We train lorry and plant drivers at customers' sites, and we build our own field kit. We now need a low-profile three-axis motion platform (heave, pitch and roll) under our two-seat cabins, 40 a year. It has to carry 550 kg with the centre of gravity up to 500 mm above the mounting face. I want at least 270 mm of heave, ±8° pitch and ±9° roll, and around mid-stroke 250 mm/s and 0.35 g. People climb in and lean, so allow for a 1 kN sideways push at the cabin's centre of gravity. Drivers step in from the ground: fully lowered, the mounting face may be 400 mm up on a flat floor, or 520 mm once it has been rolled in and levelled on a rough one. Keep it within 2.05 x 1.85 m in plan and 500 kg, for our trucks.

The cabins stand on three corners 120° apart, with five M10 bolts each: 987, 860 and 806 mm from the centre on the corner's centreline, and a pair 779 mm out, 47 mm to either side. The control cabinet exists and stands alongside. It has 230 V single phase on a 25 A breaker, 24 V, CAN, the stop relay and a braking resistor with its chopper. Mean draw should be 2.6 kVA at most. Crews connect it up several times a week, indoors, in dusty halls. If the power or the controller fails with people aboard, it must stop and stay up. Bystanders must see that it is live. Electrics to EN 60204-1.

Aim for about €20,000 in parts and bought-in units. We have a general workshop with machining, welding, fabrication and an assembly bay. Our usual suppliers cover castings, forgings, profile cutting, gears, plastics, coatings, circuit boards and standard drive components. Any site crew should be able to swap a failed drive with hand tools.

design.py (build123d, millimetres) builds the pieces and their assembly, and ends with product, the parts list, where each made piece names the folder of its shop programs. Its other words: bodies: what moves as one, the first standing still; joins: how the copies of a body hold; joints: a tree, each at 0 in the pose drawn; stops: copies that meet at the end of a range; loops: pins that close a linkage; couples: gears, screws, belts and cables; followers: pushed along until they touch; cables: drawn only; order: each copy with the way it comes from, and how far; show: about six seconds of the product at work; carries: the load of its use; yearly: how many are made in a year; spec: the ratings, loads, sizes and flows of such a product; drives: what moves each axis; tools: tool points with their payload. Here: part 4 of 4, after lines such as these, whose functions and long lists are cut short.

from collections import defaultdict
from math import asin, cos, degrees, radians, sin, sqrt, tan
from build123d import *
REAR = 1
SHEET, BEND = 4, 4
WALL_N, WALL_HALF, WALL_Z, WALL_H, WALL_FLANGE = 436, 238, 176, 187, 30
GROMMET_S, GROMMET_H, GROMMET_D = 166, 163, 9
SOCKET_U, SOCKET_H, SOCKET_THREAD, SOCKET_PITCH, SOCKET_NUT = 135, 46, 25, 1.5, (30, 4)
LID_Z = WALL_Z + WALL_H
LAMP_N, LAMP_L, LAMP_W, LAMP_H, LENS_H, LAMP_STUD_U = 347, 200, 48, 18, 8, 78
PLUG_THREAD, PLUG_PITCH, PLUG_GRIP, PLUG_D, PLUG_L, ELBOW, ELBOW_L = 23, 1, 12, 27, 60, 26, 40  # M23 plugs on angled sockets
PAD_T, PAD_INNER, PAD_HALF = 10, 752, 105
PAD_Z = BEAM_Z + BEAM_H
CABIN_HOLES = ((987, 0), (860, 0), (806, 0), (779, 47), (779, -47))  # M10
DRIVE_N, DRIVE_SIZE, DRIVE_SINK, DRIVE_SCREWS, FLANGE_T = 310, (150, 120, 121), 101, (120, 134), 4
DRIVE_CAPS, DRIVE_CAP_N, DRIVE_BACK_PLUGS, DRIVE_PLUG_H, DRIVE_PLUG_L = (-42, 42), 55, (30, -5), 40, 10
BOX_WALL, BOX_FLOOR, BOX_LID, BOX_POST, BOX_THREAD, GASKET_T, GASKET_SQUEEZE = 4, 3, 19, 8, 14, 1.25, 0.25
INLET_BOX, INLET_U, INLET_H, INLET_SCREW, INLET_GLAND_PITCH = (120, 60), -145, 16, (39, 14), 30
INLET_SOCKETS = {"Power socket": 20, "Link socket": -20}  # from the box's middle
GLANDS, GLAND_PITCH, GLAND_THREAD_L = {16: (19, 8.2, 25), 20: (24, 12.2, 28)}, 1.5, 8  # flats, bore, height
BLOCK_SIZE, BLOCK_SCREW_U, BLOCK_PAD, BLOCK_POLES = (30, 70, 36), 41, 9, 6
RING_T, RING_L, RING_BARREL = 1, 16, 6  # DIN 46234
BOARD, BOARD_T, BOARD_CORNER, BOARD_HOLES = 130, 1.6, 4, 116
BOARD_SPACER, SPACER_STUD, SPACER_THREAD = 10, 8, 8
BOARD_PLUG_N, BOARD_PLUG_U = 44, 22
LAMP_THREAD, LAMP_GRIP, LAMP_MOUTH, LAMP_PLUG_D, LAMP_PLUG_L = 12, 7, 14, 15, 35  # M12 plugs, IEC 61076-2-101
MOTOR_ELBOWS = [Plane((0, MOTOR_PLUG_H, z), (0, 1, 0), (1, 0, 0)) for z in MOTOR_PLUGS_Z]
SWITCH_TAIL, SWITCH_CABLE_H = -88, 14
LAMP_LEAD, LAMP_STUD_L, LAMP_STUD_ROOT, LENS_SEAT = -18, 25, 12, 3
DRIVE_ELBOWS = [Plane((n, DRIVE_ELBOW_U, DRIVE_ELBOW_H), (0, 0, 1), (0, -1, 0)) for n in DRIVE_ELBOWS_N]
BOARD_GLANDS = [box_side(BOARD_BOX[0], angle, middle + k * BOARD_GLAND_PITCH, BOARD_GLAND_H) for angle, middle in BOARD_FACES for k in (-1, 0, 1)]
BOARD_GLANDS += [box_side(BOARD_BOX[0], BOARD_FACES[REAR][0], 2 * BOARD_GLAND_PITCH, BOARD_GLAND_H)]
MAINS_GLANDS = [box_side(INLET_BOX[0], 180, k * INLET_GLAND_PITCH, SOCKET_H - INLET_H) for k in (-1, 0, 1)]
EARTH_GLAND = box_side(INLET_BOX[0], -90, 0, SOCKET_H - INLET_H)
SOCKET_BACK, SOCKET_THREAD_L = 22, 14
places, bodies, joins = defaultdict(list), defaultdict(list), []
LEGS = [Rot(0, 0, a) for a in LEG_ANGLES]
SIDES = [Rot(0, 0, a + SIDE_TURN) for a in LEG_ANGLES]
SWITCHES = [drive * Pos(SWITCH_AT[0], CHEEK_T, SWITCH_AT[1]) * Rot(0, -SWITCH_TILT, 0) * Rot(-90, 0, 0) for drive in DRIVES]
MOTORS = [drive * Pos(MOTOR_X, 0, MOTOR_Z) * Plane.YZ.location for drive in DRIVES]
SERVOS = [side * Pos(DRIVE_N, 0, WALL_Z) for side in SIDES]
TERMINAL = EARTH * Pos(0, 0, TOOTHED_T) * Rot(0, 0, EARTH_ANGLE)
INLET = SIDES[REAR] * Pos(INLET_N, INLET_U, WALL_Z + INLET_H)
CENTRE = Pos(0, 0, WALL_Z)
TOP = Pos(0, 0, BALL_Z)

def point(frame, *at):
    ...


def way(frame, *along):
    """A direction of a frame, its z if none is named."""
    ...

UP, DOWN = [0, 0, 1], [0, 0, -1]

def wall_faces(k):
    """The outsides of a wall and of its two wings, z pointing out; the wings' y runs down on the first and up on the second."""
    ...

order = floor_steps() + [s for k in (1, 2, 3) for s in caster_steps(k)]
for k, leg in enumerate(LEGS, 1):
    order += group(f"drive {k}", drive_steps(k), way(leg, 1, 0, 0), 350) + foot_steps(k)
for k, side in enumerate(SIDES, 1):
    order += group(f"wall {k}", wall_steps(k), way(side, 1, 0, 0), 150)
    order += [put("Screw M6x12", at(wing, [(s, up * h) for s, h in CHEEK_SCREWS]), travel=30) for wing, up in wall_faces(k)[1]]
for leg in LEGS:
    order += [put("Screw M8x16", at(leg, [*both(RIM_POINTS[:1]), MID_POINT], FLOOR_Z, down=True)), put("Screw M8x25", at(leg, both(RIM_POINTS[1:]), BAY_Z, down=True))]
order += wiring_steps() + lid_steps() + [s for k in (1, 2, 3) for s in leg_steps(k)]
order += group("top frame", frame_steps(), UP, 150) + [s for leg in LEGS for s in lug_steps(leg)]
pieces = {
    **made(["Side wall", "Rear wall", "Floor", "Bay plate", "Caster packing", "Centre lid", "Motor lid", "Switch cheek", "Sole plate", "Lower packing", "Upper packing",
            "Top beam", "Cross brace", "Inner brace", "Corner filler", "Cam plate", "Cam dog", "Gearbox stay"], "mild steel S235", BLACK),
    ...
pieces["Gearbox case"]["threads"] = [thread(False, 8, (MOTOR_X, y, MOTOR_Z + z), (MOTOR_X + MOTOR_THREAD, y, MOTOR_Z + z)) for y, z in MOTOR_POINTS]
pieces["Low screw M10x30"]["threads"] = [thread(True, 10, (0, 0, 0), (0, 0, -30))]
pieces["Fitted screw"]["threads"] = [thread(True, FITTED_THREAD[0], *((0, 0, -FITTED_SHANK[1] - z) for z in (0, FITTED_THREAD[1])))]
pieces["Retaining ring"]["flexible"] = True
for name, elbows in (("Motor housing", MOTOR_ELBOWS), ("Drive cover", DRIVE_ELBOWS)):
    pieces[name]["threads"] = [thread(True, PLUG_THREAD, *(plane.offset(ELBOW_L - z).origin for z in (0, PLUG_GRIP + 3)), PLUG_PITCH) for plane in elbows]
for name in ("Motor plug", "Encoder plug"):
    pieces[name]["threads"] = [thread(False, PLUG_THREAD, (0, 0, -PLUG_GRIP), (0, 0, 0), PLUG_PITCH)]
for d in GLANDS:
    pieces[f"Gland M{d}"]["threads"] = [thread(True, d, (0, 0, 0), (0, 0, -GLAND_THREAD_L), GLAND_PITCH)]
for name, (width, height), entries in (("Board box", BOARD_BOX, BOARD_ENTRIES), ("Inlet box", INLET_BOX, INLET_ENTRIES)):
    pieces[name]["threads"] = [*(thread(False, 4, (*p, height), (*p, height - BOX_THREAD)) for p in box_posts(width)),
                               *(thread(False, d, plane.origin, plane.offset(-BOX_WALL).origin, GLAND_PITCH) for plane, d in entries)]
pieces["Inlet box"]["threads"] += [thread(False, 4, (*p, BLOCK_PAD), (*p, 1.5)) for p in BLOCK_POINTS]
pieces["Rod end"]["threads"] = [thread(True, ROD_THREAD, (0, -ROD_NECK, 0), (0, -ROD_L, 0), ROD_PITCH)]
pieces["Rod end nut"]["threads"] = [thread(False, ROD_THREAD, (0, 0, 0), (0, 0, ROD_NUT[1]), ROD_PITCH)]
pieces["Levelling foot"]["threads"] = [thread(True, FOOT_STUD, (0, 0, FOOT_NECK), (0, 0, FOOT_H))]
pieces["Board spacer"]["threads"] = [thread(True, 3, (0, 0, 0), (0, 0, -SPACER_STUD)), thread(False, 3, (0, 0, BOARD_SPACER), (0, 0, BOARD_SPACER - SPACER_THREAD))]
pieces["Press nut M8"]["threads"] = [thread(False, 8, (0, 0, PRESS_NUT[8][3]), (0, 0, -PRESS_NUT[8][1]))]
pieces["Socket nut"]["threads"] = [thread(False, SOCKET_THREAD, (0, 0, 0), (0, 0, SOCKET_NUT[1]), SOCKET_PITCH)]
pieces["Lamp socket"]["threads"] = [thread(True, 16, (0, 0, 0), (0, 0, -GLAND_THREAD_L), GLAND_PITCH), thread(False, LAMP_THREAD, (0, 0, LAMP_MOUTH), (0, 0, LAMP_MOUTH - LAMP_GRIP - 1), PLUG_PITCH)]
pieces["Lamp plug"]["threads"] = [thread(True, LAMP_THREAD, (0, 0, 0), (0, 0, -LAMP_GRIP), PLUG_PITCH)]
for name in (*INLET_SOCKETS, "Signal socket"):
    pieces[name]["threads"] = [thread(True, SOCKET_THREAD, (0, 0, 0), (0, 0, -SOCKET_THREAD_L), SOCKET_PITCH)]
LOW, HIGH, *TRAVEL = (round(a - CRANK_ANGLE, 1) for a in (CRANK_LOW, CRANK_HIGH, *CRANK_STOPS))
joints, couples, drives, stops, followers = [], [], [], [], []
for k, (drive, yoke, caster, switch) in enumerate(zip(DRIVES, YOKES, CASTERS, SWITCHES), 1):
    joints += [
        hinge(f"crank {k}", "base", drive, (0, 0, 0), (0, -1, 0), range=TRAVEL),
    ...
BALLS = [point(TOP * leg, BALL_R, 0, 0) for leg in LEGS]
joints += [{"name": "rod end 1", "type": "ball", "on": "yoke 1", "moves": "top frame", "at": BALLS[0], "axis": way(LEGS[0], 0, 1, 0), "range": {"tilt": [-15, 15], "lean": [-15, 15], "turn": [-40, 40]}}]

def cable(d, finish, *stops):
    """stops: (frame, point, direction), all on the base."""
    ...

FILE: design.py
# Rails. 230 V, 27 A peak: from the cabinet's 25 A breaker and stop contactor to the power socket, by 4 mm2 to the terminal block, and by 5 x 2.5 mm2 to each drive.
#   The socket's pins carry line, neutral and earth only. The drives' rectifiers keep the link off them, and their filters discharge within 1 s.
# DC link, 380 V, 6 A peak: two cores of the drives' leads join them at the terminal block, so that a sinking leg feeds a rising one. From there 3 x 2.5 mm2, with earth,
#   go to the link socket, and on to the cabinet's chopper and 1 kW braking resistor; steady full-stroke heave sends it 720 W.
#   The link keeps its charge for minutes, so that socket is the touch-proof half (EN 60204-1, 6.2.4); the pins are on the chopper's lead, which is dead once pulled.
# Earth: from the socket to the block's two earth poles, and from there to each drive, to the link socket and by 4 mm2 to the stud, on bare metal. Each wire has a way of its own.
# 24 V, 3.5 A: from the cabinet to the signal socket and J1 of the board, fused 5 A; it feeds the drives' logic and fans, brakes, switches and lamps.
# Motors, 8.3 A rated and limited to 10.4 A, and brakes, 24 V 0.6 A: from their drives by 4 x 1.5 + 2 x 0.75 mm2, shielded; the fourth core earths motor and gearbox.
# Encoders, 5 V, and thermal protectors: from their drives by shielded pairs in a cable of their own.
# Limit switches: to J3, J6 and J9 of the board, and on to their drives' inputs with 24 V, safe torque off and CAN from J2, J5 and J8.
#   A dog or a broken wire opens the circuit and halts the drive; the encoder tells which end it is.
# Lamps, 24 V 0.13 A: from J4, J7 and J10, switched by Q1, to three M12 sockets in the box's wall; each lamp's lead ends in a plug.
# The stop buttons hang on the cabinet: the drives halt on their ramps, then its safety relay opens the contactor and both safe-torque-off channels, and the brakes close.
#   Without power a drive shorts its motor, so that a leg with a released brake sinks slowly. A brake holds 576 N m at the crank, against 335.
# Cranks and yokes are open, so the platform runs inside a fence.
OUT, IN, ACROSS, BACK = (1, 0, 0), (-1, 0, 0), (0, 1, 0), (0, -1, 0)
POWER, SIGNAL, PROTECTIVE = "black rubber", "grey rubber", "green-yellow plastic"
PLUG_Z, SOCKET_Z, LYING_Z = WALL_Z + BOX_FLOOR + BOARD_SPACER + BOARD_T + 6, WALL_Z + SOCKET_H, WALL_Z + 8
rear, socket_back, entry = SIDES[REAR], WALL_N - SOCKET_BACK, SOCKET_H - INLET_H
mains_plug, control_plug = ((-DRIVE_SIZE[0] / 2 - DRIVE_PLUG_L, u, DRIVE_PLUG_H) for u in DRIVE_BACK_PLUGS)


def gland(box, plane, d, leaving):
    """A cable's way through a gland, out of its box or into it."""
    ends = [(box * plane.location, (0, 0, z), UP if leaving else DOWN) for z in (-GLAND_THREAD_L, GLANDS[d][2])]
    return ends if leaving else ends[::-1]


mains_ways = [
    (REAR, [(rear, (225, -112, 210), (-1, 0.2, -0.2)), (rear, (165, -40, 198), ACROSS)]),
    (REAR + 1, [(rear, (200, -130, 196), (-1, 0.5, -0.3)), (rear, (138, 0, LYING_Z), ACROSS), (LEGS[REAR + 1], (145, 0, LYING_Z), ACROSS), (SIDES[REAR + 1], (155, -25, 192), (0.4, 1, 0.2))]),
    (REAR - 1, [(LEGS[REAR], (230, 30, 192), (-0.5, -1, 0)), (LEGS[REAR], (140, -110, 204), (-0.3, -1, 0.2))]),
]
cables = [  # the plugs on the board and on the drives' backs aren't drawn
    *(cable(10, POWER, (rear, (socket_back, INLET_U + u, SOCKET_Z), IN), (INLET, (BLOCK_SIZE[0] / 2, u, entry), IN)) for u in INLET_SOCKETS.values()),
    cable(8, SIGNAL, (rear, (socket_back, SOCKET_U, SOCKET_Z), IN), (rear, (230, 100, 232), (-1, -0.4, 0)), *gland(CENTRE, BOARD_GLANDS[-1], 16, False),
          (rear, (25, 25, 243), (-1, -1, 0)), (rear, (0, 0, PLUG_Z), DOWN)),
    cable(4, PROTECTIVE, (INLET, (0, -BLOCK_SIZE[1] / 2, entry), BACK), *gland(INLET, EARTH_GLAND, 16, True), (TERMINAL, (RING_L - RING_BARREL, 0, 3), IN)),
    *(cable(12, POWER, (INLET, (-BLOCK_SIZE[0] / 2, plane.origin.Y, entry), IN), *gland(INLET, plane, 20, True), *route, (SERVOS[n], mains_plug, OUT)) for plane, (n, route) in zip(MAINS_GLANDS, mains_ways)),
]
for k, (leg, side, motor, servo, switch) in enumerate(zip(LEGS, SIDES, MOTORS, SERVOS, SWITCHES), 1):
    (wing, up), _ = wall_faces(k)[1]
    switch_gland, drive_gland, lamp_socket = BOARD_GLANDS[3 * k - 3:3 * k]
    tail = (0, 0, ELBOW_L + PLUG_L - PLUG_GRIP)
    cables += [cable(d, finish, (motor * start.location, tail, UP), (servo * end.location, tail, DOWN)) for d, finish, start, end in zip((12, 7), (POWER, SIGNAL), MOTOR_ELBOWS, DRIVE_ELBOWS)]
    cables += [
        cable(7, SIGNAL, (side, (BOARD_PLUG_N, 0, PLUG_Z), UP), *gland(CENTRE, drive_gland, 16, True), (servo, control_plug, OUT)),
        cable(4, POWER, (switch, (SWITCH_TAIL, 0, SWITCH_CABLE_H), IN), (wing, (GROMMET_S, up * GROMMET_H, 3), DOWN), (wing, (GROMMET_S, up * GROMMET_H, -11), DOWN),
              (leg, (380, 85, 295), IN), (leg, (210, 85, 262), (-1, 0, -0.3)), *gland(CENTRE, switch_gland, 16, False), (side, (BOARD_PLUG_N, -BOARD_PLUG_U, PLUG_Z), DOWN)),
        cable(4, POWER, (side, (LAMP_N + LAMP_LEAD, 0, LID_Z + SHEET), DOWN), (side, (LAMP_N + LAMP_LEAD - 30, 0, 345), IN), (side, (190, BOARD_PLUG_U, 300), (-1, 0, -1)),
              (CENTRE * lamp_socket.location, (0, 0, LAMP_MOUTH + LAMP_PLUG_L), DOWN)),
        cable(3, POWER, (CENTRE * lamp_socket.location, (0, 0, -GLAND_THREAD_L), DOWN), (side, (BOARD_PLUG_N, BOARD_PLUG_U, PLUG_Z), DOWN)),
    ]

for k in (1, 2, 3):
    joins += [[f"Input pinion-{k}", f"Motor rotor-{k}", "press"]]  # a keyed push fit, H7/k6, which comes apart
    joins += [[part, f"Lamp housing-{k}", "glue"] for part in (f"Lamp lens-{k}", f"Lamp stud-{2 * k - 1}", f"Lamp stud-{2 * k}")]  # the lamp comes sealed, its studs moulded in

pose = lambda *angles: {f"crank {k}": a for k, a in enumerate(angles, 1)}

product = {
    "name": "Low-profile 3-axis motion platform, 550 kg",
    "yearly": 40,
    "pieces": pieces,
    "bodies": dict(bodies),
    "joins": joins,
    "joints": joints,
    "loops": [{"between": [f"yoke {k}", "top frame"], "type": "ball", "at": BALLS[k - 1], "axis": way(LEGS[k - 1], 0, 1, 0)} for k in (2, 3)],
    "couples": couples,
    "stops": stops,
    "followers": followers,
    "drives": drives,
    "tools": [{"on": "Corner pad-1", "at": point(TOP, 0, 0, PAD_Z + PAD_T), "payload_kg": 550}],  # the cabin stands on all three pads, its centre of gravity up to 500 higher
    "carries": [{"on": ["Corner pad-1", "Corner pad-2", "Corner pad-3"], "newtons": 5400}],
    "cables": cables,
    "order": order,
    "show": [{"move": pose(LOW, LOW, LOW), "seconds": 0.6}, {"move": pose(HIGH, HIGH, HIGH), "seconds": 1.2}, {"move": pose(LOW, HIGH, HIGH), "seconds": 1.2},
             {"move": pose(HIGH, LOW, LOW), "seconds": 1.2}, {"move": pose(0, HIGH, LOW), "seconds": 1.2}, {"move": pose(0, LOW, HIGH), "seconds": 1.2}, {"move": pose(0, 0, 0), "seconds": 0.7}],
    "spec": {"grams": 436000, "size": [1853.6, None, None], "volts": 230, "watts": 2600, "mates": [["Corner pad-1", "M10"]],  # mean draw in VA, of which 1.5 kW is real power; the peak is 6.2 kVA
             "loads": [{"on": f"Corner pad-{k}", "newtons": 2540, "way": DOWN, "at": point(TOP * leg, *CABIN_HOLES[1], PAD_Z + PAD_T)} for k, leg in enumerate(LEGS, 1)]},  # payload at 1.41 g
}
